We've got orthopaedic workshops asking for an electronically controlled leg orthosis, thigh to foot, for people whose thigh muscles no longer hold the knee. It should lock when they stand on it and swing free when they step. They'd fit it to their own patients, about 300 a year, each from a leg scan. Start with the left reference leg: ankle axis 65 mm above the floor, knee axis about 510. The outer side must end below 950 so people can sit. The joints have to take the workshops' standard side bars: 20 x 4 mm, two M5 countersunk holes 6 and 17.5 mm from the end.

Wearers go up to 100 kg, so allow 1,200 N on the foot plate. The knee sees about 60 N m in walking, and knee and ankle each have to take 150 N m in a stumble. It must lock at whatever angle the knee happens to be, and bend to 90 degrees for sitting. The ankle should give springily, at least 8 degrees up and 12 down, with a neutral angle the technician can set. The foot goes in an ordinary shoe and the toes still have to bend about 30 degrees. Keep the whole thing under 2.2 kg and the knee joint under 40 mm thick so trousers go over it, and don't let the knees knock together. It lives with sweat, rain and dust. I want 24 hours on a charge and overnight charging from USB. If the battery dies the knee must be locked, but the wearer must be able to free it by hand to sit.

We can mill, turn, grind, mould small runs, cut and bend sheet and tube, weld, sew, and print plastics. Our suppliers do castings, forgings, extrusions, springs, heat treatment, plating and circuit boards. The one thing we can't do or buy locally is carbon lamination.

**Design reasoning**

**Locking a knee at any angle**

The knee decides everything else, so I start there. It has to hold 150 N m in a joint less than 40 mm thick, at an angle nobody chooses in advance.

A ratchet is simple, but at 20 mm radius a 2 mm tooth means steps of nearly 6 degrees, and the wearer drops through part of a step before it catches. A friction brake locks anywhere, but 150 N m at 20 mm is 7.5 kN of friction. With two faces and a coefficient of 0.15, that takes 25 kN of clamping. Trapped oil locks anywhere and needs power only to open a valve, so I take a small hydraulic cylinder.

A cam on the thigh presses a 14 mm roller on a plunger. Its lever arm is about 14 mm over the first 45 degrees beyond the extension stop. Walking gives 60 / 0.014 = 4.3 kN, which on a 12 mm piston (113 mm²) is 380 bar. At 150 N m it is 10.7 kN and about 950 bar. A bigger piston would lower the pressure, but the cylinder axis lies 8.5 mm from the joint's inner face. A 12 mm bore leaves 2.5 mm of wall there and a 16 mm bore would leave 0.5. Taking 2.5 mm all round, the thick-cylinder formula gives about 300 MPa of hoop stress at 1,000 bar. That is acceptable in 7075-T6 for a rare load, and walking gives about 115. But the oil way opens at the bore's end, where its edge can more than double that, so fatigue must be calculated there.

A relief valve set to 1,000 bar lets the knee sink at 100 N/mm² x 113 mm² x 14 mm = 158 N m, which also caps the frame's load in flexion. The price of the cam is deep flexion, where the lever arm shortens to 11.8 mm at 60 degrees, 7.6 at 75 and about 3 at 95.

The valve is a 4 mm ball on a 2 mm seat. It is also the check valve, so the knee can always straighten. At 380 bar the oil holds the ball shut with 38 x 3.14 = 119 N, and the solenoid pushes with about 1 N, so a fault in the electronics can't open it while the knee carries a bending load. A valve left open before the step would still leave the knee free. So the solenoid's current runs through two transistors in series, and the second has a timer of its own. It cuts the current 0.3 s after the solenoid is switched on, while a leg swings for about 0.4 s, and blocks it for the next 0.5 s. After that it waits until its own signal from the controller has gone off and come on anew, so a signal that hangs opens the valve only once. The knee should have bent for the step by then, and it straightens with the ball shut. A hasty step that lands sooner has only the controller to guard it. The solenoid needs a knee that is wholly unloaded, because the ball's spring alone takes 0.45 N. Without current the ball is shut and the knee locked. For sitting, with the battery charged or flat, a knob on the tail holds the ball open as long as it is pressed. A knob that latched could let the wearer stand up on a free knee, so a spring pushes this one out again, and its cross pin runs in a straight slot that keeps it from being turned and caught. The wearer sits down with the leg locked, and bends it afterwards with a hand on the knob. An air bladder at 4 bar takes the displaced oil and, with the valve open, pushes the plunger back out with 0.4 x 113 = 45 N.

The side force of the slanted cam must not reach the piston seal. On the 20 degree flank it is 4.3 kN x tan 20 = 1.6 kN, so the roller's fork runs as a crosshead on two bronze guide pieces.

Disc and roller are hard-chromed against sweat, and track and bearings get water-resistant grease. Housing, caps, knee cover and lower part are milled from 7075. At 300 a year, with cross-drilled oil ways, a casting tool isn't worth its porosity risk. Titanium would be over half as heavy again for the same volume. The upper part has only a 4.2 mm eye to carry the thigh, so it is hardened 420 steel.

**One side of the leg**

Joints on both sides would share the load, but the inner ones would knock against the other knee and add weight. I put knee and ankle on the outer side only. The load then runs beside the leg, and the bars twist as well as bend.

The knee pivot lies 20 mm behind the bar's middle line, which helps to keep a nearly straight knee from folding. One cranked steel bar runs from the ankle socket to the knee socket, and a second goes up the thigh. Each is 4 mm thick and 19.8 wide in the standard 20 mm socket. At the countersunk screw holes the section modulus is about 248 mm³, so 60 N m gives 242 MPa and 150 gives 605, before any sideways bending. The 10 mm glue holes leave 228 mm³, or 264 and 659 MPa under the full moment. Aluminium bars would fit the same sockets but have a third of the stiffness.

The shells differ for every patient, so tooling is out, and so is carbon. I print them in PA12 from powder. They are 2 to 2.4 mm where they only cover the leg, and thicken inward where they bend round it; the thigh's thick zone is hollow between two 1.6 mm skins. The thigh shell reaches up to about 857 mm because height is lever: with the force taken 200 mm above the knee, 60 N m presses the thigh with 300 N. Foam liners peel off to reach the controller's screws.

**An ankle that gives, a foot that is stiff and then soft**

At the ankle two stacks of disc springs stand in slanted channels, a strong one in front for push-off and a softer one behind for heel strike. Rubber blocks would be simpler, but they creep, and the neutral angle would wander. A large screw over each stack sets that angle, and a smaller one nested in it stops the travel at 10 degrees up and 15 down. At the front stop the lever is 20.9 mm, so 150 N m puts 7.2 kN through mandrel and screw.

The foot plate has two opposite jobs. Behind the ball it is a lever: 1,200 N at 126 mm ahead of the ankle is 151 N m. Ahead of the ball it must bend with the shoe. If 30 degrees spread over 50 mm, the radius is 95 mm, and a 1 mm aluminium sheet would see 0.5 / 95 x 71,000 = 370 MPa at every step. It would soon crack. So the plate is 7075 up to a seam just behind the metatarsal heads, and a PA12 toe piece laps 15 mm under it on flexible adhesive. Ground load presses the lap shut.

**Controller and cable**

The controller sits in a window in the front of the shank shell, in two hinged halves, one for the 850 mAh cell and one for the board. The hydraulic unit is on the shank too, so the 300 mm cable crosses no joint. It runs in a channel inside the shell to a snap-on plug under a small cover.

**Building and servicing it**

The hydraulic unit is built, drawn empty and filled through its rear port as a separate assembly. Bars are bonded into the shells, then screwed and glued into the joints. At the knee the order is extension stop, axle, washer, thigh, second washer, hydraulic unit, cover. The axle passes through an eye on the housing, so part of the plunger's thrust returns straight to the cylinder. The extension stop can be driven out through a hole beneath it.

**Check against the brief**

- Height: met, about 857 mm against 950.
- Knee thickness: met, 34.5 mm against 40, but to be checked again once the larger air bladder is drawn.
- Side bars: not shown. The holes match at 6 and 17.5 mm, but the sockets are 20 mm wide, without play, and only my own bars are milled to 19.8. The sockets must be widened by the standard bars' tolerance.
- Knee flexion: met, 5 to 100 degrees against 90.
- Locking torque: 150 N m is held up to 50 degrees beyond the stop. **Missed** deeper than that: about 134 N m at 60 degrees, 86 at 75 and 36 just short of the flexion stop at 95. That last value is below even the walking load. The cam must keep its 14 mm lever arm up to the flexion stop, which takes 14 x 1.66 rad = 23 mm of stroke and so a larger disc, cylinder and air bladder.
- Frame at 150 N m: **missed**. With sideways bending I expect the bars to reach yield, which they could bear once, with an inspection afterwards. But stumbles recur, so the bars must stay below yield with a margin. That takes more thickness between the sockets, at some cost in weight, and a stronger steel, because the sockets keep the ends at 4 mm; whether the steel is enough at the screw holes must still be calculated, with twist and sideways bending. At 60 N m I estimate about 4 degrees of flex in each limb.
- Ankle range: met, 10 and 15 degrees against 8 and 12.
- Neutral angle: met, one turn of the two large screws, one in and the other out, 1 mm at a lever of 18.6, shifts it by 3 degrees.
- Ordinary shoe, and knees clear of each other: to be tested on the wearer. No joint stands on the inner side, but shells and strap studs do.
- Ankle at 150 N m: to be tested. The bushing carries about 6 kN on 11 x 4 mm, or 136 MPa.
- Foot plate at 1,200 N: to be tested. I estimate 140 MPa of tension at an ordinary push-off, close to the 160 or so that 7075 bears for life.
- Toes at 30 degrees: to be tested. I estimate about 1% strain at the thicker root. The toe piece is a wearing part.
- Mass: I aimed at 1.7 kg. Steel, aluminium and nylon add up to an estimated 1.95 kg, which is inside 2.2, to be confirmed on the scales. The new cam and the stronger bars have to fit into the 0.25 kg that is left.
- 24 hours: to be tested. The electronics' supply rail is laid out for 30 mA, or 720 mAh in 24 hours. An opening of the valve takes 0.5 A for about 26 ms and 25 mA for the rest of its 0.3 s, together 20 mA s, so the other 130 mAh last for about 23,000 steps of this leg. An old or cold cell holds less: at 80% it has 680 mAh, too little for 30 mA, so the electronics must draw less or the cell must grow.
- Charging: met, 850 mAh at 210 mA is 4 hours plus the taper.
- Locked without power, freed by hand: met, if the knee is unloaded first and the knob is held in while it bends.
- Locked in standing, free in stepping: to be tested on the wearer, in slow and in hasty steps, with the 0.3 s of the second switch. If a step lands sooner, that time must be shortened or the foot's contact must also cut the current.
- Sweat, rain and dust: to be tested. First the USB port needs a plug, the controller's lids a seal and the ankle's blackened springs a coating; the model has none of them.

The cam is another wearing part. Its contact pressure in walking is above what case-hardened steel bears indefinitely. Before release the new cam needs a wider track or larger radii, or a calculated life and a date for its exchange.

The model that follows doesn't yet have the new cam or the stronger bars. Please don't release it to wearers until both are in, because each one guards against a fall.

design.py (build123d, millimetres) builds the pieces and their assembly, and ends with product, the parts list, where each made piece names the folder of its shop programs. Its other words: bodies: what moves as one, the first standing still; joins: how the copies of a body hold; joints: a tree, each at 0 in the pose drawn; after: joints that move first; holds_by: the pair that keeps a setting, or hand, or load; stops: copies that meet at the end of a range; followers: pushed along until they touch; springs: their two ends; cables: drawn only; order: each copy with the way it comes from, and how far; show: about six seconds of the product at work; stands: false if it is held, hung or bolted down; mounted: what a wall, door or bench holds; carries: the load of its use; yearly: how many are made in a year; spec: the ratings, loads, sizes and flows of such a product; drives: what moves each axis. Part 1 of 4:

FILE: design.py
"""Left knee-ankle-foot orthosis with an electrohydraulic stance-control knee and a spring ankle.

The toes point to -x and the outer side of the leg is -y. The pieces of both joints are drawn about their
pivot with X to the rear, Y up the bar and Z outward from the joint's inner face.
"""
import functools
import math
from itertools import accumulate

from build123d import *


# ---- Axes
ANKLE_AT, KNEE_AT = (1, -36, 65), (37, -57, 511)
LEAN = 4
STOP_ANGLE, KNEE_RANGE = 5, 95  # extension stop, and flexion beyond it
DORSAL, PLANTAR = 10, 15
PLAY, PRESS, BOND = 0.04, 0.02, 0.2  # running fit, press fit and glue gap, all across
BUSH_PRESS, AXLE_PLAY = 0.04, 0.07  # a thin bushing closes in when it is pressed home, and is then reamed to size again
ROD_PLAY = 0.06  # the crosshead and the piston's wear ring guide the plunger, and the guide ring lets the rod follow

# ---- Anchors: the faces of the 20 mm system bar; their edges are milled where they lie in a socket
BAR_W, BAR_T, BAR_CORNER, BAR_HOLES, SOCKET_BACK = 20, 4, 3, (6, 17.5), 4
BAR_X, SOCKET_W, SOCKET_L = -20, 28, 26.5
UPPER_SOCKET, LOWER_SOCKET, ANKLE_SOCKET = 8, -32, 29
THIGH_BEND_AT, THIGH_BEND, THIGH_ANCHOR, BAR_BEND_R = 27, 7.5, 160, 10
# The shank's anchor is one bar from the ankle's socket to the knee's, cranked outward at two heights over the ankle
SHANK_CRANK, SHANK_SWERVE, SWERVE_R = (66, 322), ((0, 118), (-25, 208), (-25, 272)), 60  # and swerving forward with the rib, (X, Y)
GLUE_KEY_D, GLUE_KEY_PITCH, FIRST_KEY, COVER_FLARE = 10, 13, 24, 1.3  # holes on the middle line lighten the anchors, and key the adhesive
SMALL_KEY_D, STRUT_L = 8, 120  # they are smaller along the strut and just over the knee, where the shells give little help
SCARF_ROWS = [(50, 0.5), (66, 0.5), (110, 6), (131, 6), (193, 4), (215, 10), (420, 10)]  # height over the ankle, and width of the cover's scarf that leaves it a land of 1 or more
COVER_GROOVE, COVER_GROOVE_AT = (9, 6), (325, 384)  # lightens the anchor's cover where it is thickest: width and depth, and its ends over the ankle

# ---- Knee: layers from the inner face outward
BACK_T, WASHER_T, KNEE_WASHER_D, DISC_T, EYE_T = 4, 0.5, 19, 8, 4.2  # washers stay clear of the roller; they come from 0.4 to 0.6 in steps of 0.05, and are picked to leave 0.05 of play
DISC_Z = BACK_T + WASHER_T
EYE_TOP, DISC_TOP = DISC_Z + EYE_T, DISC_Z + DISC_T
FORK_Z = DISC_TOP + WASHER_T + 0.05
COVER_Z, WING_Z, FIELD_Z, KNEE_T = 19, 15.5, 31.5, 34.5
# ---- Knee: head
FRONT, REAR, HEAD_R, NOSE_R, SEAM = BAR_X - SOCKET_W / 2, 24.5, 21.5, 19, -18.3
HEAD_BLEND = 18  # the head's arc runs into the rear edge at this angle
COVER_BEVEL, COVER_DROP = 5, 3
RAMP_FROM, RAMP_R, RAMP_ANGLE, FIELD_CREST, CROWN_CREST = -5.5, 30, 31, 36, 24
SECOND_SCREW, COVER_HEAD = (-20, -9), 10.4  # the M6 axle screws have the small head of an M5
ANCHOR_HEAD, ANCHOR_RIM = 10.4, 9.3  # countersink to ISO 15065, for heads to ISO 14581
AXLE_D, BUSH_D, NUT_HEAD, NUT_FLATS, NUT_HEAD_T, NUT_PILOT = 11, 12, 15, 12, 1, 2
HUB_R, BOSS_D, BOSS_PLAY, RAIL_BEVEL, SOCKET_BEVEL, LEAD_IN = 9.5, 14.5, 0.06, 1, 0.5, 0.4
CHIN, CHIN_ROOT = 4, 3  # the upper part's eye is drawn forward into a chin, which takes the pull of the disc's boss
STOP_Y, BLOCK_Y, STOP_X, STOP_W, STOP_ROOT, STOP_L, STOP_T, STOP_SUNK = 1.3, 0.8, -29.5, 3.4, 6, 9, 7, 0.2
STOP_AT, STOP_PUNCH = (STOP_X, STOP_Y - STOP_L + STOP_ROOT / 2), 3.3  # through a hole under its root a punch drives the extension stop out, to exchange it
DAMPERS, DAMPER_BORE, DAMPER_CORD, DAMPER_SEAT = ((-24.5, -0.35), (-19.8, -0.35)), 1.2, 1.3, 1.6
# A tongue of the housing reaches under the cover, and its eye holds the axle's outer end in line with the cylinder's thrust
TONGUE_FRONT, TONGUE_REAR, TONGUE_TOP, TONGUE_Z, TONGUE_ROOT = -15, 11.5, 17, 16.4, 2.1
AXLE_END = TONGUE_Z + 0.15  # the cover seats on the axle, clear of the tongue
KEY_AT, KEY_L, KEY_W, KEY_T, KEY_ROOT, UNIT_PITCH = (-10.5, -25.5), 24, 9, 5, 1, 14  # seat of the hydraulic unit
JACK_AT = (KEY_AT[0] - 1, KEY_AT[1])  # a unit screw turned in here pushes the unit off
UNIT_SCREWS = [(JACK_AT[0] + side * UNIT_PITCH / 2, JACK_AT[1]) for side in (-1, 1)]
UNIT_HEAD_Z, UNIT_TAP_TO, STEP_X, GUSSET_Y = 4, 15.2, 7.5, -43
POCKET_AT, POCKET = (-17.5, -16), (18, 5.5)  # lightens the lower part between cover screw and key
ABUTMENT_Y, ABUTMENT_Z = -50, 5  # the housing leans on the lower part's leg
# ---- Cam: the straight knee stands on a flat flank, and two arcs lead on from it
# Its lever arm is 14 up to 45 degrees of flexion, 12 at 60 and 7.5 at 75
TOUCH_STRAIGHT, FLANK_ANGLE, FLANK_ON, CAM_R, CAM_SWEEP, CREST_R, CAM_CREST = -5.1, 20, 0.7, 7, 92, 19, 21.8
ROLLER_D, ROLLER_W, ROLLER_PIN, ROLLER_BORE = 14, DISC_T, 6, 6.06
PLUNGER_X, PLUNGER_Z, PLUNGER_D, PISTON_D = 16, DISC_Z + DISC_T / 2, 9, 12  # cam, roller and piston lie in one plane
FLANK = Pos(PLUNGER_X, TOUCH_STRAIGHT) * Rot(0, 0, FLANK_ANGLE) * Pos(0, ROLLER_D / 2)  # where the roller touches, with X along the flank
CAM_AT = FLANK * Pos(FLANK_ON, CAM_R) * Rot(0, 0, CAM_SWEEP)
CREST_AT = CAM_AT * Pos(0, CREST_R - CAM_R)
BENT_CREST = (Rot(0, 0, -KNEE_RANGE) * CREST_AT).position
TOUCH_BENT = BENT_CREST.Y - math.sqrt((CREST_R + ROLLER_D / 2) ** 2 - (PLUNGER_X - BENT_CREST.X) ** 2)
ROLLER_PLAY = 0.15  # on the extension stop the piston rests on its buffer, so that oil which warms can push it this much further
ROLLER_Y = TOUCH_STRAIGHT - ROLLER_PLAY
STROKE = ROLLER_Y - TOUCH_BENT
# ---- Crosshead: over the whole stroke the fork's cheeks run against two guide pieces, which lie in lower part, cover and housing
FORK_W, FORK_T, FORK_SLOT, FORK_CROTCH, FORK_FOOT = 8, 11.8, ROLLER_W + 0.1, 7.3, 11
STUD_D, STUD_L, STUD_SEAT_L, ROD_BORE, ROD_BORE_L = 5, 5, 6.5, 4.8, 22
CHEEK_Z, CHEEK_PLAY, PIN_SUNK, PIN_EDGE = PLUNGER_Z - FORK_T / 2, 0.1, 0.05, 0.15
GUIDE_W, GUIDE_L, GUIDE_H, GUIDE_Y, GROOVE_END, GROOVE_CORNER, GUARD_X, GUARD_Y = 1.5, 26.5, 1.7, -15.6, 0.2, 3.1, 23.2, -11
GUIDE_AT = (PLUNGER_X + (FORK_W + PLAY + GUIDE_W) / 2, GUIDE_Y)
GROOVE_Z = (CHEEK_Z - CHEEK_PLAY, CHEEK_Z + FORK_T + CHEEK_PLAY)
# ---- Cylinder
RING_Y, RING_L, RING_THREAD, RING_THREAD_L, RING_D, RING_NOTCH, RING_NOTCHES = -35.7, 5.5, 14, 4, 12.6, (2, 1), 6
RING_SET, RING_ROOM = 0.3, 14.5  # the ring is set from the inner side, a third of a turn either way
WIPER_AT, WIPER_GROOVE, BUFFER_SEAT, BUFFER_GAP = 2.4, (PLUNGER_D + 1.7, 1.3), (PLUNGER_D + 2.6, 0.65), 0.2
BARREL_Y, PISTON_Y = RING_Y + RING_SET, RING_Y - RING_L - BUFFER_GAP
PISTON_L, LAND_D, SEAL_LAND, SEAL_ROOT, SEAL_GROOVE, SEAL_CORD, BACK_UP_T = 6.8, 11.8, 1.2, 9.5, 4.5, 1.5, 2.5  # the back-up ring is also the wear ring: no steel touches the bore
CHAMBER_Y, BARREL_X, BARREL_BEVELS = -68, 7, (1, 2)
CLAMP_AT, CLAMP_L, CLAMP_TAP = (PLUNGER_X - 6, RING_Y - 2.4), 3, 4.5
FILTER_AT, FILTER_D, FILTER_L, VENT_D = (PLUNGER_X + 5, -40.7), 3, 2, 1.5  # vents the dry room behind the piston
# The oil way to the ball is drilled from the barrel's slanted end through the cylinder's floor, and plugged
OIL_WAY_AT, OIL_WAY_LEAN, OIL_WAY_D, OIL_WAY_L, OIL_PLUG, OIL_PLUG_SEAT = (15.2, -73.2, 2.3), 25, 2, 19.5, (3, 4), 4.7
BARREL_END = (-77.5, -80)
# ---- Hydraulic unit
CAP_X, CAP_BELLY, CAP_FOOT, UNIT_BOTTOM, UNIT_BEVEL = -24, (-32.4, -38), -28, -57.5, 3
CROWN_X, CROWN_BEVEL, BELLY_Z = -15, 4.5, FORK_Z + 0.3  # the raised block over the air spring
BULGE_AT, BULGE_ANGLE, BULGE_L, BULGE_R, BULGE_BLEND = (8.4, -50), 230, 12, 6.1, 2.5
LENS = ((-14, UNIT_BOTTOM), (-1, -61.5), (3.6, -78))  # seam of the cable cover
TAIL_AT, TAIL_Z, TAIL_LEAN, TAIL_W, TAIL_ROUND, TAIL_BLEND, TAIL_CAP_L = (17.4, -85.8), 21.3, 6.5, 26.4, 3.5, 8, 19.5
TAIL_SCREW, TAIL_HEAD_AT, TAIL_SCOOP, TAIL_TIP_D, TAIL_TIP_ANGLE = 9.2, -15, 5.5, 25, 30
# ---- Valve, along the tail from its seam
COIL_D, COIL_FROM, COIL_TO, LIFT = 19, -9, 10, 1.8  # the armature runs in the oil, so no seal drags on the valve pin
COIL_SPRING, COIL_SPRING_H = (18, 9.2, 1), 1.1  # a disc spring to DIN 2093, 1.4 high when free, holds the solenoid on its seal against the oil
GALLERY_AT, GALLERY_D, GALLERY_TO, FACE_SEAL = (1.35, -1.35), 12, 11.8, (14.2, 0.8)
VALVE_THREAD, VALVE_PITCH, VALVE_THREAD_TO, VALVE_TO, VALVE_SLOT = 8, 0.75, 16, 17, 1.5
NOSE_D, NOSE_SEAL_T = 7, 0.5  # a copper ring is crushed under the valve's nose
ARMATURE_OUT, STEM_GAP, PIN_GAP = 2, 0.7, 0.25  # at rest neither selector nor pin can hold the ball off its seat
PIN_SET = 1  # room under the valve pin, which is pressed in to the depth gauged from solenoid's seat to ball, so that its gap holds within 0.05
SEAT_D, BALL_D, BALL_ROOM, BALL_ROOM_TO, VALVE_PIN_D, VALVE_PIN_L = 2, 4, 4.6, 26, 1, 16
BALL_AT = VALVE_TO + math.sqrt(BALL_D**2 - SEAT_D**2) / 2
VALVE_SPRING = dict(wire=0.25, outer=3.6, active_coils=7, free_length=9.5)  # lets the oil back at 1.5 bar
BALL_SPRING_AT = BALL_AT + math.sqrt(BALL_D**2 - (VALVE_SPRING["outer"] - 2 * VALVE_SPRING["wire"]) ** 2) / 2
DRAIN_AT, DRAIN_D, DRAIN_TO = (4.5, -4.5), 3, 39.5  # from the valve to the return way
LEAD_WAY, LEAD_WAY_D, LEAD_WAY_TO = (-7.2, -4.2), 2.5, 33  # from the coil to the room behind the socket
# ---- Relief valve, behind the ball: a cartridge that its screw sets to 1000 bar, within 20, on the test pump before it is pressed in
RELIEF_D, RELIEF_TO, SLEEVE_D, SLEEVE_HOLE, SLEEVE_TO, RELIEF_ROOM, RELIEF_PORT = 4.5, 31.5, 4.2, 4.4, 44.5, 2.5, (1, 36.5)
ORIFICE, INLET_L, PULL_THREAD, PULL_L, RELIEF_LIFT = 0.4, 4, 2.5, 3, 0.3  # the inlet is tapped for a puller
POPPET_D, POPPET_TIP, POPPET_HEAD, POPPET_STEM = 2.3, 0.2, 1.8, (1.3, 2.5)
RELIEF_SPRING = dict(wire=0.45, outer=2.3, active_coils=10, free_length=8.6)  # 12.5 N on the orifice; a turn of the screw gives 260 bar
SETTING_AT, SETTING_THREAD, SETTING_L, SETTING_ROOM = 40, 3, 3, 1.2
# ---- Air spring and oil port
TANK_Y, TANK_Z, TANK_D, TANK_END, TANK_SEAL_D = -42, 22.8, 15, 5, 17.2
RETURN_Y, RETURN_Z, PORT_AT = -46, 24.2, REAR - 1.6  # the return way is drilled from the rear, and the unit is filled and bled through it
CAP_SCREWS, CAP_HEAD_X = ((-29.5, 20.5), (-53, 17), (-53, 27.5)), -27  # (Y, Z)
CAP_SPIGOT, BLIND_X, FILL_THREAD, FILL_HEAD, FILL_SEAT = 3.5, -28.5, 4, (8, 1.6), (6.2, 0.8)
SOCKET_Z, SOCKET_AT, SOCKET_D, SOCKET_LENGTH, CONTACT_L, WIRING_D, WIRING_AT = 27, 8, 7, 5, 2, 5.5, 2.5
PLUG_D, PLUG_NOSE, PLUG_L, PLUG_ROOM, ELBOW_AT, ELBOW_L, FERRULE_D = 5, (3.6, 3.3), 12, 9, 17.4, 12, 3.6
CABLE_D, CABLE_HOLE = 2.4, 6.8
COVER_SCREW_SIDE, COVER_SCREW_Z, COVER_SCREW_AT, COVER_SCREW_L = 6, 20.5, 20.3, 10
SPOT_D, SPOT_AT, COVER_TAP_TO = 4.5, 15.2, 9.3  # the hole for the cover's screw starts on a spot face
LENS_TIP = -76  # the cover ends blunt, where it is still 0.8 thick
APRON, APRON_T, RIM_BEVEL = ((-27, UNIT_BOTTOM - 1), (-23, -69), (-1, -69)), 2.5, 1
# ---- Selector: out, the controller decides; the knee is free only while the knob is pressed
STEM_D, KNOB_D, KNOB_GAP, KNOB_T = 5, 16, 2.5, 3
KNOB_WELL = (KNOB_D + 0.6, 0.65)  # the pressed knob dips into the cap
STEM_TOP = COIL_FROM - ARMATURE_OUT - STEM_GAP
STEM_PLAY = 0.06
SELECTOR_PIN_AT, SELECTOR_PIN_D, SELECTOR_PIN_L = -13.6, 2, 8
PIN_SLOT = (10.2, 2.2)  # guides the pin over the whole stroke, so that the knob can't be turned and caught
SELECTOR_SPRING, SELECTOR_SEAT = dict(wire=0.45, outer=6.4, active_coils=2, free_length=8.4), -16.1

# ---- Ankle
ANKLE_T, ANKLE_FIELD, ANKLE_BOTTOM, ANKLE_CORNER, NOTCH_Y, ANKLE_ROUND, ANKLE_COVER_BEVEL = 18, 16, -14, 9, 27, 5, 2
TOWER_X, TOWER_LEAN, TOWER_W, TOWER_L, TOWER_BEVEL = 21, 7, 18.5, 57, 0.8
STIRRUP_Z, STIRRUP_T, STIRRUP_HEAD, SHOULDER_X, TANG_W, TANG_Y = 7, 4, 10.5, 26, 30, -41
TANG_TOE, TANG_SCREWS = (-36, -29), ((-24, -35), (-3, -32), (8, -32))  # the stirrup's foot lies in the foot plate's wall
WASHER_SEAT = 0.25  # holds the inner washer while the stirrup is put in
SLOT_Z, SLOT_TOP, SLOT_Y = STIRRUP_Z - WASHER_T + WASHER_SEAT, STIRRUP_Z + STIRRUP_T + WASHER_T + 0.05, 4.5
ANKLE_COVER_W, ANKLE_COVER_Y, ANKLE_SCREW_Y, ANKLE_WASHER_D = 26, -11, 18, 20
WEB_Z, WEB_END = 2.5, 54.5  # the web between the towers holds the socket, open to the inner side
WEB_TOP = WEB_Z + BAR_T + SOCKET_BACK
CHANNEL_D, CHANNEL_Z, CHANNEL_END, CHANNEL_THREAD = 13, STIRRUP_Z + STIRRUP_T / 2, -5, 14
FACE_AT, MANDREL_D, MANDREL_HEAD, MANDREL_HEAD_T = -3, 6, 12.4, 3.5
SHOULDER_R, SHOULDER_IN = 14, 2.2  # a flat head bears on a crowned shoulder along a line, which lies under its stem at the stop
SPRING_D, SPRING_BORE, STACK_L, SPRING_CONE = 12.5, 6.2, 41, 0.3  # disc springs to DIN 2093, worked from 0.19 to 0.67 of their cone at most
FRONT_PACKETS, REAR_PACKETS = 23, 32  # a strong stack for push-off, a soft one for heel strike
SPRING_WASHER_T, CLIP_GROOVE, CLIP_T, MANDREL_TIP = 1.5, 4, 0.7, 2
ALIGN_L, ALIGN_ROOM, ALIGN_ROOM_L, TRAVEL_D, TRAVEL_L = 14.5, 10, 7.5, 8, 8

# ---- Controller: two hinged halves, each drawn about the hinge with Z up and its face toward -X
CONTROLLER_AT, BOARD_SWING, CELL_SWING = (-59.5, 3, 338), 22, -30
CASE_W, CASE_H, CASE_FACE, CASE_BACK, CASE_GAP, CASE_R, CASE_WALL, LID_T = 34.5, 55, -6, 5, 3.5, 3.5, 1.3, 1.2
LUG_PITCH, LUG_W, LUG_T, INSERT_D, INSERT_L = 62, 5.6, 1.5, 3.5, 4
KNUCKLE_D, KNUCKLE_TOP, KNUCKLE_L, HINGE_PIN, HINGE_PIN_L = 5, 12.5, 5, 2, 20
POD_W, POD_TOP, POD_BOTTOM, POD_X, PORT_Y, BRIDGE_Z = 9, 5, -22, 1.2, -30, -17
PORT, PORT_X = (9, 11.5), -0.8  # takes the largest overmould of a USB micro-B plug
BUTTON_Z, BUTTON_D, LAMP_Z, LAMP = -9, 8.5, 22.5, (4, 5)
BOARD, BOARD_T, BOARD_X, BOARD_HOLES = (31, 51.5), 1, 0.6, ((-12, 22), (12, -8), (-12, -22))
CELL_PLUG, VALVE_PLUG, PLUG_MOUTH = (-7.5, -16), (7.5, -2), 2.6  # on the board
CELL = (6, 30, 44)

# ---- Shells. Rows: height, x of front, widest place and rear, y of outer side, widest place and inner side
THIGH_WALL, SHANK_WALL, FULL = 2, 2.4, 2.2  # FULL: 2 would be an ellipse
# Thick zones: wall, then the angles and the heights at which it begins, is full, begins to fade and is gone
THIGH_THICK, SHANK_THICK = (9.5, (-245, -130, -95, -65), (520, 580, 740, 810)), (12.5, (-125, -95, -65, 25), (270, 435, 480, 490))
ANCHOR_BED = (4, (-122, -104, -80, -62), (215, 255, 295, 335))  # where the shank's anchor comes nearest to the leg
# The thigh's thick zone is hollow between two skins: lowest level, pitch and web of its channels, and each one's first and last angle
SKIN, CHANNEL_FROM, CHANNEL_PITCH, CHANNEL_WEB, POWDER_HOLE = 1.6, 588, 16, 1.6, 4
THIGH_CHANNELS = [(-98, last) for last in (-128, -165, -185, -185, -185, -185, -185, -185)] + [(-80, last) for last in (-175, -165, -152)]
THIGH_ROWS = [(536, -19, 27, 100, -65, -16, 40), (580, -18, 33, 105, -71, -16, 43), (605, -17, 37, 110, -74, -16, 45), (650, -14, 44, 130, -80, -16, 51),
              (700, -10, 52, 149, -87, -16, 58), (756, -5, 61, 167, -94, -16, 65), (800, 0, 68, 172, -100, -16, 69), (866, 6, 76, 170, -103, -16, 70)]
THIGH_RIB_TOP, THIGH_RIB_SKIN = 805, 4.2
THIGH_SIDE = [(5, 575), (8, 615), (15, 665), (21, 715), (17, 765), (15, 800), (23, 828), (45, 850), (78, 857), (116, 849), (150, 826), (185, 776)]
THIGH_HEM = [(185, 616), (104, 583), (62, 560)]
THIGH_BRIM = [(-74, 880), (-56, 822), (-36, 772), (-10, 738), (10, 728)]  # (y, z) across the back
THIGH_INNER_EDGE = [(70, 553), (36, 559), (18, 575), (12, 602), (15, 650), (20, 700), (22, 735), (30, 752), (52, 750), (100, 733), (190, 726)]
SHANK_ROWS = [(84, -46, 2, 48, -40, 0, 34), (188, -46, 3, 50, -40, 0, 34), (245, -48, 0, 50, -52, 2, 40), (300, -49, -2, 50, -59, 2, 44),
              (350, -49, 2, 54, -64, 2, 46), (400, -49, 8, 60, -66, 2, 48), (440, -50, 10, 62, -66, 2, 49), (482, -53, 12, 62, -67, 2, 51)]
SHANK_RIB = [(84, 2, -52), (125, 5, -52), (185, 8, -53), (240, -3, -59), (290, -9, -64), (340, -4, -69), (390, 9, -72), (482, 15, -72)]  # height, x, y of its crest
SHANK_REAR = [(48, 441), (47, 420), (31, 385), (15, 347), (8, 303), (12, 267), (28, 229), (41, 196), (36, 157), (25, 123)]
SHANK_FRONT = [(-23, 126.5), (-29, 165), (-36, 202), (-48, 226), (-62, 241)]
SHANK_BRIM = [(-62, 469), (-45, 471.5), (-25, 468), (-3, 454.5)]
SHANK_INNER_EDGE = [(-8, 240), (12, 300), (20, 360), (22, 420), (12, 462), (-14, 490)]
SHANK_HEM = [(-22, 80), (-20, 195), (-8, 228), (20, 250), (60, 280)]  # (y, z) across the front
# Where a trimmed edge would run out thin, it has a land on the leg's side: how far to the front or rear it is cut, and its (y, z)
SHANK_LIPS = [(-60, [(-25, 186), (-25, 201), (-23, 209), (-18.5, 216), (-10, 223)]), (60, [(-25.5, 158), (-23.5, 176), (-22.5, 188), (-24.5, 200), (-28.5, 214)]),
              (60, [(-48.5, 403), (-46.5, 416), (-44.5, 428), (-45, 443)])]
SLACK_AT, SLACK_SIZE, SLACK_RISE = (-36, 432), (24, 28), 4.5  # pocket for spare cable: angle from the front and height, half sizes
# Liners: thickness, section, angles between which they lie, lowest and highest level
OUTER_LINER_T, INNER_LINER_T = 3.5, 4  # the inner ones also pad the bosses of the straps' studs
OUTER_THIGH_LINER, INNER_THIGH_LINER = (OUTER_LINER_T, THIGH_ROWS, -22, -179.5, THIGH_ROWS[0][0], THIGH_ROWS[-1][0]), (INNER_LINER_T, THIGH_ROWS, -180.5, -338, THIGH_ROWS[0][0], 770)
OUTER_SHANK_LINER, INNER_SHANK_LINER = (OUTER_LINER_T, SHANK_ROWS, -128, -0.5, 200, 440), (INNER_LINER_T, SHANK_ROWS, 7.5, 130, 200, SHANK_ROWS[-1][0])  # they spare the shin bone
# Foot plate rows: x, inner edge y and z, sole z, y where the outer corner starts, its angle, wall above it, thickness of inner edge, sole and wall,
# and the power by which the corner swells to the wall's thickness: the lower, the fuller
TOE_SEAM, TOE_T = -125, 1
TOE_LAP, LAP_T, LAP_BOND, LAP_RUN_OUT = 15, 1.2, 0.2, 8  # the toe piece laps under the plate, in a rebate that runs out without a step
TOE_PEGS, PEG_D, PEG_L, PEG_HOLE = ((-35, 2.6), (30, 3.8)), 4, 1.5, 4.3  # two pegs locate it, midway along the lap: y, and height of the blind hole's floor
FOOT_CORNER, FOOT_NOOK, FOOT_TAPER = 26, 12, 1.7  # the sole thins from the outer corner to the inner edge by this power
FOOT_ROWS = [(-232, 54, 25, 23, -48, 8, 1, TOE_T, TOE_T, TOE_T, 2), (-190, 56, 12, 7, -48, 8, 1, TOE_T, TOE_T, TOE_T, 2), (-140, 56, 4, 0, -46, 10, 1, 1.5, 1.5, 1.5, 2),
             (TOE_SEAM, 55.5, 4, 0, -44, 13, 1, 3.6, 4.4, 4.6, 2),
             (-98, 53, 5, 1, -36, 26, 1, 3, 6.6, 8.2, 2), (-78, 50, 9, 3, -28, 54, 1, 1, 6.2, 9.8, 2), (-58, 47, 14, 4, -24, 82, 2, 1, 3.6, 9.8, 2),
             (-40, 45, 15, 4, -23.5, 90, 9, 1, 1.8, 10.5, 2), (-16, 44, 12, 2, -23.5, 90, 15, 1, 1.8, 10.5, 2), (2, 43, 9, 1, -23.5, 90, 18, 1, 7, 10.5, 1.4),
             (24, 43, 7, 0, -23.5, 90, 12, 1, 6.5, 10.5, 1.4), (58, 43, 9, 3, -23.5, 90, 8, 1, 1.3, 10.5, 1.6)]
FOOT_PLAN = [(-100, -47), (-140, -50), (-175, -36), (-208, -13), (-225, 14), (-216, 33), (-186, 44), (-140, 50), (-90, 47), (-44, 41), (0, 38), (32, 33), (52, 12), (47, -13), (32, -27), (20, -35)]

# ---- Straps. A run is a row of (length, degrees that it turns), a rise of (way along it, height)
# A strap is screwed to the inner side, goes through its tab, and is folded back on itself with hook and loop
STRAP_W, STRAP_T, TAB_T, TAB_RIVET, RIVET_D, TAB_HOLE_AT = 48, 1.5, 3, (-23, 0), 5, (-15, 0)
STRAP_TAIL, HOOK_FROM, HOOK_TO, HOOK_W = 110, 25, 95, 38  # along the run from the tab
TAB_BAR = (-0.6, 2.6)  # edges of the bar that the strap turns round
THIGH_RUN, THIGH_RISE = [(6, 0), (34, 68), (97, 15), (50, 73), (25, 0)], [(0, 0), (10, 0), (44, 10), (84, 28), (122, 40), (158, 47), (212, 43)]
CALF_RUN, CALF_RISE = [(11, 0), (8, 52), (38, 60), (62.5, 0), (63, 104), (24, 0), (47, 30)], [(0, 0), (14, 0), (49, 15), (95, 23), (198.5, 18), (253.5, 25)]
THIGH_STUD_AT, CALF_STUD_AT, TAB_GRIP, STUD_GRIP, STUD_NECK, STUD_HEAD = 198, 198.5, 8, 6.2, 5, 14
THIGH_STRAP = Pos(19, -88.5, 792.5) * Rot(-1, 16, 155) * Rot(180, 0, 0)
CALF_STRAP = Pos(-12, -73.5, 383.5) * Rot(0, 21, -36)

SIDE = Rot(90, 0, 0)
ANKLE = Pos(ANKLE_AT) * Rot(0, LEAN, 0) * SIDE
KNEE = Pos(KNEE_AT) * Rot(0, LEAN, 0) * SIDE
UPPER = KNEE * Rot(0, 0, -STOP_ANGLE)
ALONG = Rot(-90, 0, 0)  # turns a round piece's Z up the bar
TAIL = Pos(*TAIL_AT, TAIL_Z) * Rot(0, 0, TAIL_LEAN) * ALONG
PLUNGER = Pos(PLUNGER_X, 0, PLUNGER_Z) * ALONG
OIL_WAY = Pos(OIL_WAY_AT) * Rot(-OIL_WAY_LEAN, 0, 0)
TANK = Pos(0, TANK_Y, TANK_Z) * Rot(0, 90, 0)
RETURN = Pos(0, RETURN_Y, RETURN_Z) * Rot(0, 90, 0)
INLET = Pos(*BULGE_AT, SOCKET_Z) * Rot(0, 0, BULGE_ANGLE - 90) * ALONG
CHANNELS = [Pos(side * TOWER_X, 0, CHANNEL_Z) * Rot(0, 0, -side * TOWER_LEAN) * ALONG for side in (-1, 1)]
THIGH_BAR = UPPER * Pos(BAR_X, UPPER_SOCKET, DISC_Z + SOCKET_BACK)
KNEE_BAR = KNEE * Pos(BAR_X, LOWER_SOCKET, FORK_Z - BAR_T) * Rot(0, 0, 180)
ANKLE_BAR = ANKLE * Pos(0, ANKLE_SOCKET, WEB_Z + BAR_T) * Rot(0, 180, 0)
THIGH_BAR_RUN = Pos(0, THIGH_BEND_AT, BAR_T + BAR_BEND_R) * Rot(THIGH_BEND, 0, 0) * Pos(0, 0, -BAR_T - BAR_BEND_R)
BOARD_HALF, CELL_HALF = (Pos(CONTROLLER_AT) * Rot(0, 0, swing) for swing in (BOARD_SWING, CELL_SWING))


def at(place, x=0, y=0, z=0):
    """A point given in a place's own coordinates."""
    return (place * Pos(x, y, z)).position


def way(place, x=0, y=0, z=1):
    """A direction given in a place's own coordinates."""
    return at(place, x, y, z) - place.position


def polar(radius, angle):
    return radius * math.cos(math.radians(angle)), radius * math.sin(math.radians(angle))


def turned(point, angle):
    return polar(math.hypot(*point), math.degrees(math.atan2(point[1], point[0])) + angle)


def near(shapes, *points):
    """The vertices or edges that lie nearest to each point."""
    return [min(shapes, key=lambda s: math.dist(tuple(s.center())[:len(p)], p)) for p in points]


def edges_in(piece, outline):
    """The edges of a piece in the making that lie within a sketch, in its plane."""
    return [e for e in piece.edges() if e.bounding_box().size.Z < 0.001 and outline.distance_to(e @ 0.5) < 0.001]


# ================================================================ Shells
def eased(rows, value):
    """The row at this value of the first column, on curves that never overshoot the given rows."""
    k = max(0, min(len(rows) - 2, sum(row[0] <= value for row in rows) - 1))
    rate = lambda i, c: (rows[i + 1][c] - rows[i][c]) / (rows[i + 1][0] - rows[i][0])

    def slope(i, c):
        p, q = rate(max(i - 1, 0), c), rate(min(i, len(rows) - 2), c)
        return 2 * p * q / (p + q) if p * q > 0 else 0

    a, b = rows[k], rows[k + 1]
    h = b[0] - a[0]
    t = (value - a[0]) / h
    return [(1 + 2 * t) * (1 - t) ** 2 * a[c] + t * (1 - t) ** 2 * h * slope(k, c) + t * t * (3 - 2 * t) * b[c] + t * t * (t - 1) * h * slope(k + 1, c) for c in range(1, len(a))]


def fade(distance, full, gone):
    """1 up to full, 0 from gone on, smooth between."""
    t = min(max((distance - full) / (gone - full), 0), 1)
    return 1 - t * t * (3 - 2 * t)


def steps(first, last, count):
    return [first + (last - first) * k / (count - 1) for k in range(count)]


def leg(rows, z, angle, out=0.0):
    """A point of the leg's section, moved outward by out. Angles count from the front: -90 is the outer side."""
    front, x, rear, outer, y, inner = eased(rows, z)
    dx, dy = polar(1, 180 - angle)
    a, b = (rear - x if dx > 0 else x - front), (inner - y if dy > 0 else y - outer)
    radius = (abs(dx / a) ** FULL + abs(dy / b) ** FULL) ** (-1 / FULL) + out
    return Vector(x + radius * dx, y + radius * dy, z)


def wall(rows, z, angle):
    """The shell's thickness under the leg's section."""
    share = lambda value, begins, full, fades, gone: fade(value, full, begins) * fade(value, fades, gone)
    thin, zones = (THIGH_WALL, [THIGH_THICK]) if rows is THIGH_ROWS else (SHANK_WALL, [SHANK_THICK, ANCHOR_BED])
    return thin + sum((thick - thin) * share(angle, *around) * share(z, *along) for thick, around, along in zones)


def inside(rows, z, angle, depth=0.0):
    """A point of the shell's inner face, moved toward the leg by depth."""
    return leg(rows, z, angle, -wall(rows, z, angle) - depth)


def lofted(section, first, last, count):
    """A thin wall lofted through even heights; section gives the points of its outer and inner curve."""
    sections = [section(z) for z in steps(first, last, count)]
    middle = sections[count // 2][1]
    knots = list(accumulate(((b - a).length for a, b in zip(middle, middle[1:])), initial=0))
    return Solid.make_loft([Wire([Edge.make_spline(outer, parameters=knots), Edge.make_line(outer[-1], inner[-1]),
                                  Edge.make_spline(inner, parameters=knots).reversed(), Edge.make_line(inner[0], outer[0])]) for outer, inner in sections])


RIB_STEPS = (-25, -21, -17.5, -14.5, -11.5, -8, -4, 0, 4, 8, 11.5, 14.5, 17.5, 21, 25)


def rib_angles(rows, z, x):
    """Angles of the points across a rib that stands at x on the outer side."""
    front, mid_x, rear, outer, mid_y, _ = eased(rows, z)
    spots = [x + dx - mid_x for dx in RIB_STEPS]
    return [-90 - math.degrees(math.atan2(dx, (mid_y - outer) * (1 - abs(dx / (rear - mid_x if dx > 0 else mid_x - front)) ** FULL) ** (1 / FULL))) for dx in spots]


def ribbed(p, x, crest, flank, beyond=0.0, top=9.5, camber=0.011):
    """A point of the outer side, raised by the rib over an anchor; beyond is the distance past the start of the rib's round end."""
    rise = max(p.Y - crest - camber * (p.X - x) ** 2, 0) * fade(math.hypot(p.X - x, beyond), top, flank)
    return p - Vector(0, rise * (p.Y < -20), 0)


def thigh_section(z):
    foot, run = at(THIGH_BAR * THIGH_BAR_RUN, z=BAR_T + THIGH_RIB_SKIN), way(THIGH_BAR * THIGH_BAR_RUN, 0, 1, 0)
    crest = foot + run * ((z - foot.Z) / run.Z)
    across = rib_angles(THIGH_ROWS, z, crest.X)
    angles = [*steps(-15, across[0], 8)[:-1], *across, *steps(across[-1], -120, 4)[1:], *steps(-120, -345, 19)[1:]]
    beyond = max(z - THIGH_RIB_TOP + 15, 0)
    return [ribbed(leg(THIGH_ROWS, z, a), crest.X, crest.Y, 17, beyond, camber=0.022) for a in angles], [inside(THIGH_ROWS, z, a) for a in angles]


def roof(z, angle):
    """How far the controller's seat stands out of the shank's section: a little under the faces of both halves."""
    p = leg(SHANK_ROWS, z, angle)
    out = leg(SHANK_ROWS, z, angle, 1) - p
    rises = []
    for half in (BOARD_HALF, CELL_HALF):
        normal = way(half, -1, 0, 0)
        if out.dot(normal) > 0.2:
            rises.append((at(half, CASE_FACE + 1.2) - p).dot(normal) / out.dot(normal))
    return min(max(min(rises, default=0), 0), 11) * fade(abs(z - CONTROLLER_AT[2]), 28, 47) * fade(abs(angle + 1), 46, 66)


def slack_rise(z, angle):
    """The pocket for spare cable, and the ridges over the cable's channel."""
    arc = (angle - SLACK_AT[0]) * 0.95
    pocket = fade(math.hypot(arc / SLACK_SIZE[0], (z - SLACK_AT[1]) / SLACK_SIZE[1]), 0.75, 1.1)
    riser = fade(abs(angle + 42), 4, 14) * fade(abs(z - 385), 35, 50) * (1 + 1.5 * fade(z, 358, 400))
    brim = fade(abs(z - 447), 5, 15) * fade(abs(angle + 52), 12, 24)
    return SLACK_RISE * max(pocket, riser, 0.8 * brim)


def shank_section(z):
    x, crest = eased(SHANK_RIB, z)
    across = rib_angles(SHANK_ROWS, z, x)[::-1]
    angles = [*steps(-158, across[0], 7)[:-1], *across, *steps(across[-1], 70, 27)[1:], *steps(70, 150, 9)[1:]]
    outer, high = [], fade(z, 360, 310)  # toward the knee the rib grows flat and broad over the anchor's corners
    for a in angles:
        base = leg(SHANK_ROWS, z, a)
        rib = ribbed(base, x, crest, 19 + 7 * fade(z, 230, 330), top=9.5 + 6 * fade(z, 125, 185) + 2 * high, camber=0.011 - 0.008 * high)
        bulge = leg(SHANK_ROWS, z, a, max(roof(z, a), slack_rise(z, a)))
        outer.append(rib + (bulge - base) * fade((rib - base).length, 0, 7))
    return outer, [inside(SHANK_ROWS, z, a, -slack_rise(z, a)) for a in angles]


@functools.cache
def thigh_trim():
    """All that is kept of the thigh's tube: a high outer wing, a low back and inner wall, open to the front."""
    mouth = [at(UPPER, x, UPPER_SOCKET + SOCKET_L + 1) for x in (-2, FRONT)]
    with BuildPart() as keep:
        with BuildSketch(Plane.XZ):
            with BuildLine():
                Spline((mouth[1].X - 2, mouth[1].Z + 0.3), *THIGH_SIDE)
                Line(THIGH_SIDE[-1], THIGH_HEM[0])
                Spline(*THIGH_HEM, (mouth[0].X, mouth[0].Z))
                Line((mouth[0].X, mouth[0].Z), (mouth[1].X - 2, mouth[1].Z + 0.3))
            make_face()
        extrude(amount=130, both=True)
        with BuildSketch(Plane.YZ):
            with BuildLine():
                Spline(THIGH_BRIM)
                Polyline(THIGH_BRIM[-1], (THIGH_BRIM[-1][0] + 4, THIGH_BRIM[-1][1] + 4), (THIGH_BRIM[-1][0] + 4, THIGH_BRIM[0][1]), THIGH_BRIM[0])
            make_face()
        extrude(amount=200, both=True, mode=Mode.SUBTRACT)
        with BuildSketch(Plane.XZ.offset(-THIGH_BRIM[-1][0])):
            with BuildLine():
                Spline(THIGH_INNER_EDGE)
                Polyline(THIGH_INNER_EDGE[-1], (THIGH_INNER_EDGE[-1][0], 890), (-30, 890), (-30, 520), (THIGH_INNER_EDGE[0][0], 520), THIGH_INNER_EDGE[0])
            make_face()
        extrude(amount=-140, mode=Mode.SUBTRACT)
    return keep.part


@functools.cache
def shank_trim():
    """All that is kept of the shank's tube: a front shell that narrows to a strut on the outer side."""
    socket_end = LOWER_SOCKET - SOCKET_L - 0.5
    notch = [at(KNEE, x, y) for x, y in ((FRONT - 1, socket_end), (1.5, socket_end), (2, -70))]
    tongue = [at(ANKLE, side * (notch_half(y) - 0.4 - inset), y) for side, y, inset in
              ((1, TOWER_L + 2.5, 0), (1, NOTCH_Y + 3, 0), (1, NOTCH_Y + 1, 2), (-1, NOTCH_Y + 1, 2), (-1, NOTCH_Y + 3, 0), (-1, TOWER_L + 2.5, 0))]
    with BuildPart() as keep:
        with BuildSketch(Plane.XZ):
            with BuildLine():
                Spline(SHANK_REAR)
                Polyline(SHANK_REAR[-1], *[(p.X, p.Z) for p in tongue], SHANK_FRONT[0])
                Spline(SHANK_FRONT)
                Polyline(SHANK_FRONT[-1], (-90, SHANK_FRONT[-1][1]), (-90, SHANK_BRIM[0][1]), SHANK_BRIM[0])
                Spline(*SHANK_BRIM[:-1], (notch[0].X, notch[0].Z))
                Polyline(*[(p.X, p.Z) for p in notch], SHANK_REAR[0])
            make_face()
        extrude(amount=100, both=True)
        with BuildSketch(Plane.YZ):
            with BuildLine():
                Spline(SHANK_HEM)
                Polyline(SHANK_HEM[-1], (110, SHANK_HEM[-1][1]), (110, SHANK_HEM[0][1]), SHANK_HEM[0])
            make_face()
        extrude(amount=110, both=True, mode=Mode.SUBTRACT)
        with BuildSketch(Plane.XZ):
            with BuildLine():
                Spline(SHANK_INNER_EDGE)
                Polyline(SHANK_INNER_EDGE[-1], (90, SHANK_INNER_EDGE[-1][1]), (90, SHANK_INNER_EDGE[0][1]), SHANK_INNER_EDGE[0])
            make_face()
        extrude(amount=-120, mode=Mode.SUBTRACT)
    return keep.part


def foot_section(x):
    edge_y, edge_z, sole, corner_y, angle, rise, edge_t, sole_t, wall_t, swell = eased(FOOT_ROWS, x)
    under, over = [], []
    for f in steps(1, 0, 7):
        y, z = corner_y + (edge_y - corner_y) * f, sole + (edge_z - sole) * f**4
        under.append(Vector(x, y, z))
        over.append(Vector(x, y, z + edge_t + (sole_t - edge_t) * (1 - f) ** FOOT_TAPER))
    for f, up in ((0.25, 0), (0.5, 0), (0.75, 0), (1, 0), (1, rise / 2), (1, rise)):
        cos, sin = polar(1, angle * f)
        p = Vector(x, corner_y - FOOT_CORNER * sin - up * cos, sole + FOOT_CORNER * (1 - cos) + up * sin)
        under.append(p)
        over.append(p + Vector(0, sin, cos) * (sole_t + (wall_t - sole_t) * polar(1, 90 * f)[1] ** swell))
    return under, over


@functools.cache
def foot_blank():
    with BuildPart() as plate:
        sections = []
        for x in steps(FOOT_ROWS[0][0], FOOT_ROWS[-1][0], 30):
            under, over = foot_section(x)
            faces = [[Edge.make_spline(c[:7], parameters=list(range(7)), tangents=[(c[1] - c[0]).normalized(), (0, -1, 0)]), Edge.make_spline(c[6:11], parameters=list(range(5))), Edge.make_line(c[10], c[12])] for c in (under, over)]
            sections.append(Wire([*faces[0], Edge.make_line(under[-1], over[-1]), *faces[1], Edge.make_line(over[0], under[0])]))
        add(Solid.make_loft(sections))
        with BuildSketch(Plane.XY.offset(-5)) as plan:
            with BuildLine():
                Spline(FOOT_PLAN)
                Polyline(FOOT_PLAN[-1], (FOOT_PLAN[-1][0] - 2, -60), (-70, -60), FOOT_PLAN[0])
            make_face()
            fillet(near(plan.vertices(), FOOT_PLAN[0], FOOT_PLAN[-1]), FOOT_NOOK)
        extrude(amount=60, mode=Mode.INTERSECT)
    return plate.part


TANG_SLOT = Pos(ANKLE_AT) * Pos((TANG_TOE[0] + TANG_W / 2) / 2 - 2, -CHANNEL_Z, TANG_Y)  # on the floor of the stirrup's slot
SLOT_L, TANG_DRILL = TANG_W / 2 - TANG_TOE[0] + 2 * STIRRUP_T - 1.5, SOCKET_BACK + STIRRUP_T + BOND
TANG_HEADS = [ANKLE * Pos(*p, STIRRUP_Z - SOCKET_BACK) * Rot(180, 0, 0) for p in TANG_SCREWS]
PEG_SEATS = [Pos(TOE_SEAM + TOE_LAP / 2, y, z) for y, z in TOE_PEGS]

def along_sole(level, *rows):
    """All between a level and a face that follows the sole; a row is x and that face's height over the sole."""
    sections = []
    for x, height in rows:
        under = foot_section(x)[0]
        line = [p + Vector(0, 0, height) for p in (*under[:7], under[8], under[10], under[10] + (under[12] - under[10]) * 5)]
        corners = [line[-1], Vector(x, line[-1].Y, level), Vector(x, line[0].Y, level), line[0]]
        sections.append(Wire([Edge.make_spline(line), *[Edge.make_line(a, b) for a, b in zip(corners, corners[1:])]]))
    return Solid.make_loft(sections, ruled=True)


def stiff_blank():
    """The plate behind the toe piece's seam, with the rebate in its sole."""
    depth, end = LAP_T + LAP_BOND, TOE_SEAM + TOE_LAP
    with BuildPart() as plate:
        add(foot_blank())
        split(bisect_by=Plane.YZ.offset(TOE_SEAM), keep=Keep.TOP)
        cut(along_sole(-5, (TOE_SEAM - 1, depth), (end, depth), (end + LAP_RUN_OUT, -LAP_BOND)))
    return plate.part


def make_toe_piece():
    end, peg = TOE_SEAM + TOE_LAP, PEG_D / 2
    with BuildPart() as toe:
        add(foot_blank())
        split(bisect_by=Plane.YZ.offset(end), keep=Keep.BOTTOM)
        cut(along_sole(20, (TOE_SEAM, LAP_T), (end + 1, LAP_T)))
        for seat in PEG_SEATS:
            add(seat * Pos(Z=-LAP_BOND) * turned_from((0, -PEG_L), (peg, -PEG_L), (peg, -LEAD_IN), (peg - LEAD_IN, 0), (0, 0)))
    return toe.part


def make_foot_plate():
    with BuildPart() as plate:
        add(stiff_blank())
        with BuildSketch(Plane(TANG_SLOT)):  # slot for the stirrup
            SlotOverall(SLOT_L, STIRRUP_T + BOND)
        extrude(amount=30, mode=Mode.SUBTRACT)
        for head in TANG_HEADS:  # the drill's point leaves room for the screw's tip in the outer cheek
            cut(countersink(head, ANCHOR_HEAD, 5.3, TANG_DRILL), bore(head, 5.3, 0, -TANG_DRILL, tip=True, angle=118))
        cut(*[bore(seat, PEG_HOLE, -5, 0) for seat in PEG_SEATS])
    return plate.part


def anchor_pocket(place, start, length):
    """The glued seat of an anchor."""
    return place * Solid.make_box(BAR_W, length - start + 0.5, BAR_T + BOND, Plane((-BAR_W / 2, start, -BOND / 2)))


@functools.cache
def thigh_skin():
    return lofted(thigh_section, THIGH_ROWS[0][0], THIGH_ROWS[-1][0], 50) & thigh_trim()


@functools.cache
def shank_skin():
    return lofted(shank_section, SHANK_ROWS[0][0], SHANK_ROWS[-1][0], 58) & shank_trim()


# ================================================================ Shapes that several pieces share
def turned_from(*profile):
    """A round piece about Z, from the (radius, height) corners of its half section."""
    with BuildPart() as piece:
        with BuildSketch(Plane.XZ):
            with BuildLine():
                Polyline(*profile, close=True)
            make_face()
        revolve(axis=Axis.Z)
    return piece.part


def bore(place, diameter, start, end, tip=False, angle=140):
    """The room of a hole along the place's Z; with tip, it ends in a drill's point of that angle."""
    point = math.copysign(diameter / 2 / math.tan(math.radians(angle / 2)), end - start) * tip
    with BuildPart(mode=Mode.PRIVATE):
        return place * turned_from((0, start), (diameter / 2, start), (diameter / 2, end), (0, end + point))


def tapped(place, size, start, end, pitch, run_out=None):
    """A blind thread at its major diameter, and the core hole that runs on beyond it."""
    sign, core = math.copysign(1, end - start), (size - pitch) / 2
    floor = end + sign * (2 * pitch if run_out is None else run_out)
    return place * turned_from((0, start), (size / 2, start), (size / 2, end), (core, end), (core, floor), (0, floor + sign * core * math.tan(math.radians(20))))


def countersink(place, head, hole, depth):
    """A through hole for a countersunk head that lies flush at the place's origin."""
    return place * turned_from((0, 3), (head / 2 + 3, 3), (hole / 2, (hole - head) / 2), (hole / 2, -depth), (0, -depth))


def lead_in(place, diameter, z, size=0.3):
    """The chamfer of a bore whose mouth at z looks up (size > 0) or down."""
    return place * turned_from((0, z), (diameter / 2 + abs(size), z), (diameter / 2, z - size), (0, z - size))


def cut(*rooms):
    for room in rooms:
        add(room, mode=Mode.SUBTRACT)


def ring(outside, inside, thickness):
    with BuildPart() as piece:
        with BuildSketch():
            Circle(outside / 2)
            Circle(inside / 2, mode=Mode.SUBTRACT)
        extrude(amount=thickness)
    return piece.part


def bar_socket(x, y, up):
    """Sketch of a socket for the 20 mm system bar, from its closed end at y."""
    with BuildSketch(mode=Mode.PRIVATE) as socket:
        with Locations((x, y + up * 20)):
            RectangleRounded(BAR_W, 40, BAR_CORNER)
    return socket.sketch


def socket_bevel(y, up, z):
    """The room of the bevel round the mouth of a knee's socket."""
    with BuildPart(mode=Mode.PRIVATE) as bevel:
        extrude(Pos(Z=z - SOCKET_BEVEL) * bar_socket(BAR_X, y, up), amount=SOCKET_BEVEL, taper=-45)
    return bevel.part


def nut_seat():
    """Sketch of the recess that keeps a bearing nut's flatted head from turning."""
    with BuildSketch(mode=Mode.PRIVATE) as seat:
        RectangleRounded(NUT_FLATS + 0.1, NUT_HEAD + 0.4, 3)
    return seat.sketch


# ================================================================ Knee
def head_outline(bottom):
    """Sketch of the knee's head, from its round top down to bottom."""
    blend = polar(HEAD_R, HEAD_BLEND)
    radius = (REAR - blend[0]) / (1 - math.cos(math.radians(HEAD_BLEND)))
    drop = math.asin(math.sin(math.radians(HEAD_BLEND)) - (blend[1] - bottom) / radius)
    corner = (REAR - radius * (1 - math.cos(drop)), bottom)
    with BuildSketch(mode=Mode.PRIVATE) as head:
        with BuildLine():
            Polyline(corner, (FRONT, bottom), (FRONT, HEAD_R - NOSE_R))
            RadiusArc((FRONT, HEAD_R - NOSE_R), (FRONT + NOSE_R, HEAD_R), NOSE_R)
            Line((FRONT + NOSE_R, HEAD_R), (0, HEAD_R))
            RadiusArc((0, HEAD_R), blend, HEAD_R)
            RadiusArc(blend, corner, radius)
        make_face()
    return head.sketch


def above_ramp(top, x=0.0):
    """Sketch across the knee of all that lies outside the sweep from the cover up to the level top."""
    cos, sin = polar(1, RAMP_ANGLE)
    foot = (RAMP_FROM - RAMP_R * sin, COVER_Z + RAMP_R * (1 - cos))
    crest = (foot[0] - (top - foot[1]) * cos / sin, top)
    with BuildSketch(Plane.YZ.offset(x), mode=Mode.PRIVATE) as air:
        with BuildLine():
            Polyline(foot, crest, (-120, top), (-120, 60), (30, 60), (30, COVER_Z), (RAMP_FROM, COVER_Z))
            RadiusArc((RAMP_FROM, COVER_Z), foot, RAMP_R)
        make_face()
        fillet(near(air.vertices(), crest), FIELD_CREST if top == FIELD_Z else CROWN_CREST)
    return air.sketch


def tongue_outline(play=0.0, roots=True):
    """Sketch of the housing's tongue, with its two round roots."""
    front, rear, top = TONGUE_FRONT - play / 2, TONGUE_REAR + play / 2, TONGUE_TOP + play / 2
    middle, spring = (front + rear) / 2, top - (rear - front) / 2
    with BuildSketch(mode=Mode.PRIVATE) as tongue:
        with BuildLine():
            Polyline((front, spring), (front, SEAM - 1), (rear, SEAM - 1), (rear, spring))
            ThreePointArc((rear, spring), (middle, top), (front, spring))
        make_face()
        if roots:
            with Locations((middle, SEAM - 0.5)):
                Rectangle(rear - front + 4 * TONGUE_ROOT, 1)
            fillet(near(tongue.vertices(), (front, SEAM), (rear, SEAM)), TONGUE_ROOT + 2 * play)
    return tongue.sketch


def guide_seat():
    with BuildSketch(mode=Mode.PRIVATE) as seat:
        with Locations(GUIDE_AT):
            SlotOverall(GUIDE_L + BOND, GUIDE_W, rotation=90)
    return seat.sketch


def cheek_groove(front):
    """Sketch of the groove in which a cheek of the roller fork runs; the guide piece lies against its rear wall, and stands on a step."""
    rear, step = GUIDE_AT[0] + GUIDE_W / 2, GUIDE_Y - (GUIDE_L + BOND - GUIDE_W) / 2
    with BuildSketch(mode=Mode.PRIVATE) as groove:
        Polygon((front, GROOVE_END), (front, BARREL_Y), (GUIDE_AT[0], BARREL_Y), (GUIDE_AT[0], step), (rear, step), (rear, GROOVE_END), align=None)
        fillet(groove.vertices().group_by(Axis.Y)[-1], GROOVE_CORNER)
        add(guide_seat())
    return groove.sketch


def make_knee_cover():
    with BuildPart() as cover:
        with BuildSketch(Plane.XY.offset(FORK_Z)):
            add(head_outline(SEAM - 2.5))
        extrude(amount=12)
        extrude(above_ramp(KNEE_T), amount=50, both=True, mode=Mode.SUBTRACT)
        rim = [e for e in cover.edges() if e.bounding_box().min.Z > COVER_Z - 0.01 and e.center().Y > SEAM - 2.4 and e.bounding_box().size.Y + 0.01 > min(e.bounding_box().size.X, 1) or abs(e.center().Y - HEAD_R) < 0.01 and e.center().Z > COVER_Z - 0.01]
        chamfer(rim, COVER_DROP, COVER_BEVEL)
        split(bisect_by=Plane.XZ.offset(-SEAM), keep=Keep.BOTTOM)
        cut(*[countersink(Pos(*p, COVER_Z), COVER_HEAD, hole, COVER_Z - FORK_Z) for p, hole in (((0, 0), 6.4), (SECOND_SCREW, 5.3))])
        extrude(Pos(Z=FORK_Z) * cheek_groove(0), amount=GROOVE_Z[1] - FORK_Z, mode=Mode.SUBTRACT)
        extrude(Pos(Z=FORK_Z) * tongue_outline(PLAY), amount=AXLE_END - FORK_Z, mode=Mode.SUBTRACT)
        extrude(Pos(Z=FORK_Z) * tongue_outline(PLAY + 2 * LEAD_IN, roots=False), amount=LEAD_IN, taper=45, mode=Mode.SUBTRACT)
    return cover.part


def key_outline(play=0.0):
    with BuildSketch(mode=Mode.PRIVATE) as key:
        with Locations(KEY_AT):
            SlotOverall(KEY_L + play, KEY_W + play)
    return key.sketch


def on_flank(radius):
    """The point of the cam's flank at this radius."""
    pivot = FLANK.inverse().position
    return tuple(at(FLANK, pivot.X + math.sqrt(radius**2 - pivot.Y**2)))[:2]


def track(radius, angle):
    """The corners of the cam's track from this radius to its crest, turned so far from where they lie on the straight knee."""
    x, y, _ = CREST_AT.position
    reach = math.hypot(x, y)
    crest = polar(CAM_CREST, math.degrees(math.atan2(y, x) - math.acos((CAM_CREST**2 + reach**2 - CREST_R**2) / (2 * CAM_CREST * reach))))
    return [turned(tuple(p)[:2], angle) for p in (on_flank(radius), at(FLANK, FLANK_ON), at(CAM_AT, 0, -CAM_R), crest)]


def stop_outline(play=0.0, over=0.0):
    """Sketch of the extension stop: a flat face on a round root."""
    with BuildSketch(mode=Mode.PRIVATE) as stop:
        with Locations((STOP_X, STOP_Y + over)):
            Rectangle(STOP_W + play, STOP_L - STOP_ROOT / 2 + over, align=(Align.CENTER, Align.MAX))
        with Locations(STOP_AT):
            Circle((STOP_ROOT + play) / 2)
        fillet(near(stop.vertices(), *[(STOP_X + side * STOP_W / 2, STOP_Y - STOP_L + STOP_ROOT) for side in (-1, 1)]), 1.6 - play / 2)
    return stop.sketch


def make_lower_part():
    end, leg_x, hub = LOWER_SOCKET - SOCKET_L, BAR_X + SOCKET_W / 2, HUB_R + 0.3
    chin, (root, flank, *_) = turned((-CHIN, 0), -STOP_ANGLE), track(hub, -KNEE_RANGE)
    finger, throat = (chin[0] - math.sqrt(hub**2 - (BLOCK_Y - chin[1]) ** 2), BLOCK_Y), (root[0] + chin[0], root[1] + chin[1])
    centre = at(Rot(0, 0, -KNEE_RANGE) * CAM_AT)
    nose = (STEP_X, centre.Y - math.sqrt(CAM_R**2 - (STEP_X - centre.X) ** 2))
    with BuildPart() as lower:
        with BuildSketch() as plate:
            add(head_outline(SEAM))
            Polygon((FRONT, SEAM), (FRONT, end), (leg_x, end), (leg_x, GUSSET_Y), (STEP_X, LOWER_SOCKET), (REAR, LOWER_SOCKET), (REAR, SEAM), align=None)
            fillet(near(plate.vertices(), (FRONT, end), (leg_x, end)), 2.6)
            fillet(near(plate.vertices(), (leg_x, GUSSET_Y)), 6.2)
        extrude(amount=FORK_Z)
        with BuildSketch(Plane.XY.offset(BACK_T)) as swing:  # room for upper part, disc and roller; flank and nose of the cam land in it as the flexion stop
            with BuildLine():
                Polyline(nose, (STEP_X, end), (40, end), (40, 30), (-40, 30), (-40, BLOCK_Y), finger)
                RadiusArc(finger, throat, -hub)
                Polyline(throat, root, flank)
                RadiusArc(flank, nose, -CAM_R)
            make_face()
            fillet(near(swing.vertices(), finger), CHIN_ROOT)
            fillet(near(swing.vertices(), root), 1.3)
            with Locations((GUARD_X, GUARD_Y)):  # a wall behind the roller stiffens the guide piece's seat
                Rectangle(10, 30, align=(Align.MIN, Align.MAX), mode=Mode.SUBTRACT)
        extrude(amount=FORK_Z, mode=Mode.SUBTRACT)
        for outline, depth in ((bar_socket(BAR_X, LOWER_SOCKET, -1), BAR_T), (key_outline(), KEY_T + 0.2), (stop_outline(over=2), STOP_T)):
            extrude(Pos(Z=FORK_Z) * outline, amount=-depth, mode=Mode.SUBTRACT)
        chamfer(edges_in(lower, Pos(Z=FORK_Z) * key_outline()), KEY_ROOT)
        cut(socket_bevel(LOWER_SOCKET, -1, FORK_Z))
        with BuildSketch(Plane.XY.offset(BACK_T)):
            with Locations(POCKET_AT):
                SlotOverall(*POCKET)
        extrude(amount=FORK_Z, mode=Mode.SUBTRACT)
        with BuildSketch(Plane.XZ.offset(-SEAM)):  # bevel along the front rail
            with Locations((FRONT, FORK_Z)):
                RegularPolygon(RAIL_BEVEL, 4)
        extrude(amount=SEAM - end, mode=Mode.SUBTRACT)
        cut(*[bore(Pos(p), DAMPER_BORE + 2 * DAMPER_CORD, FORK_Z, FORK_Z - DAMPER_SEAT) for p in DAMPERS], bore(Pos(STOP_AT), STOP_PUNCH, 0, FORK_Z))
        with BuildSketch():  # the socket's back is thinned
            with Locations((BAR_X, LOWER_SOCKET)):
                Rectangle(60, 40, align=(Align.CENTER, Align.MAX))
        extrude(amount=FORK_Z - BAR_T - SOCKET_BACK, mode=Mode.SUBTRACT)
        extrude(nut_seat(), amount=NUT_HEAD_T, mode=Mode.SUBTRACT)
        cut(bore(Pos(), AXLE_D, 0, BACK_T), lead_in(Pos(), AXLE_D, NUT_HEAD_T, -0.3), bore(Pos(SECOND_SCREW), 5, 0, FORK_Z), bore(Pos(JACK_AT), 4, 0, FORK_Z))
        cut(*[bore(Pos(BAR_X, LOWER_SOCKET - y), 5, 0, FORK_Z) for y in BAR_HOLES])
        for p in UNIT_SCREWS:
            cut(bore(Pos(p), 4.3, 0, FORK_Z), bore(Pos(p), 7.5, 0, UNIT_HEAD_Z))
        extrude(Pos(Z=BACK_T) * cheek_groove(PLUNGER_X - FORK_W / 2 - 0.3), amount=GROOVE_Z[0] - BACK_T, mode=Mode.SUBTRACT)
    return lower.part
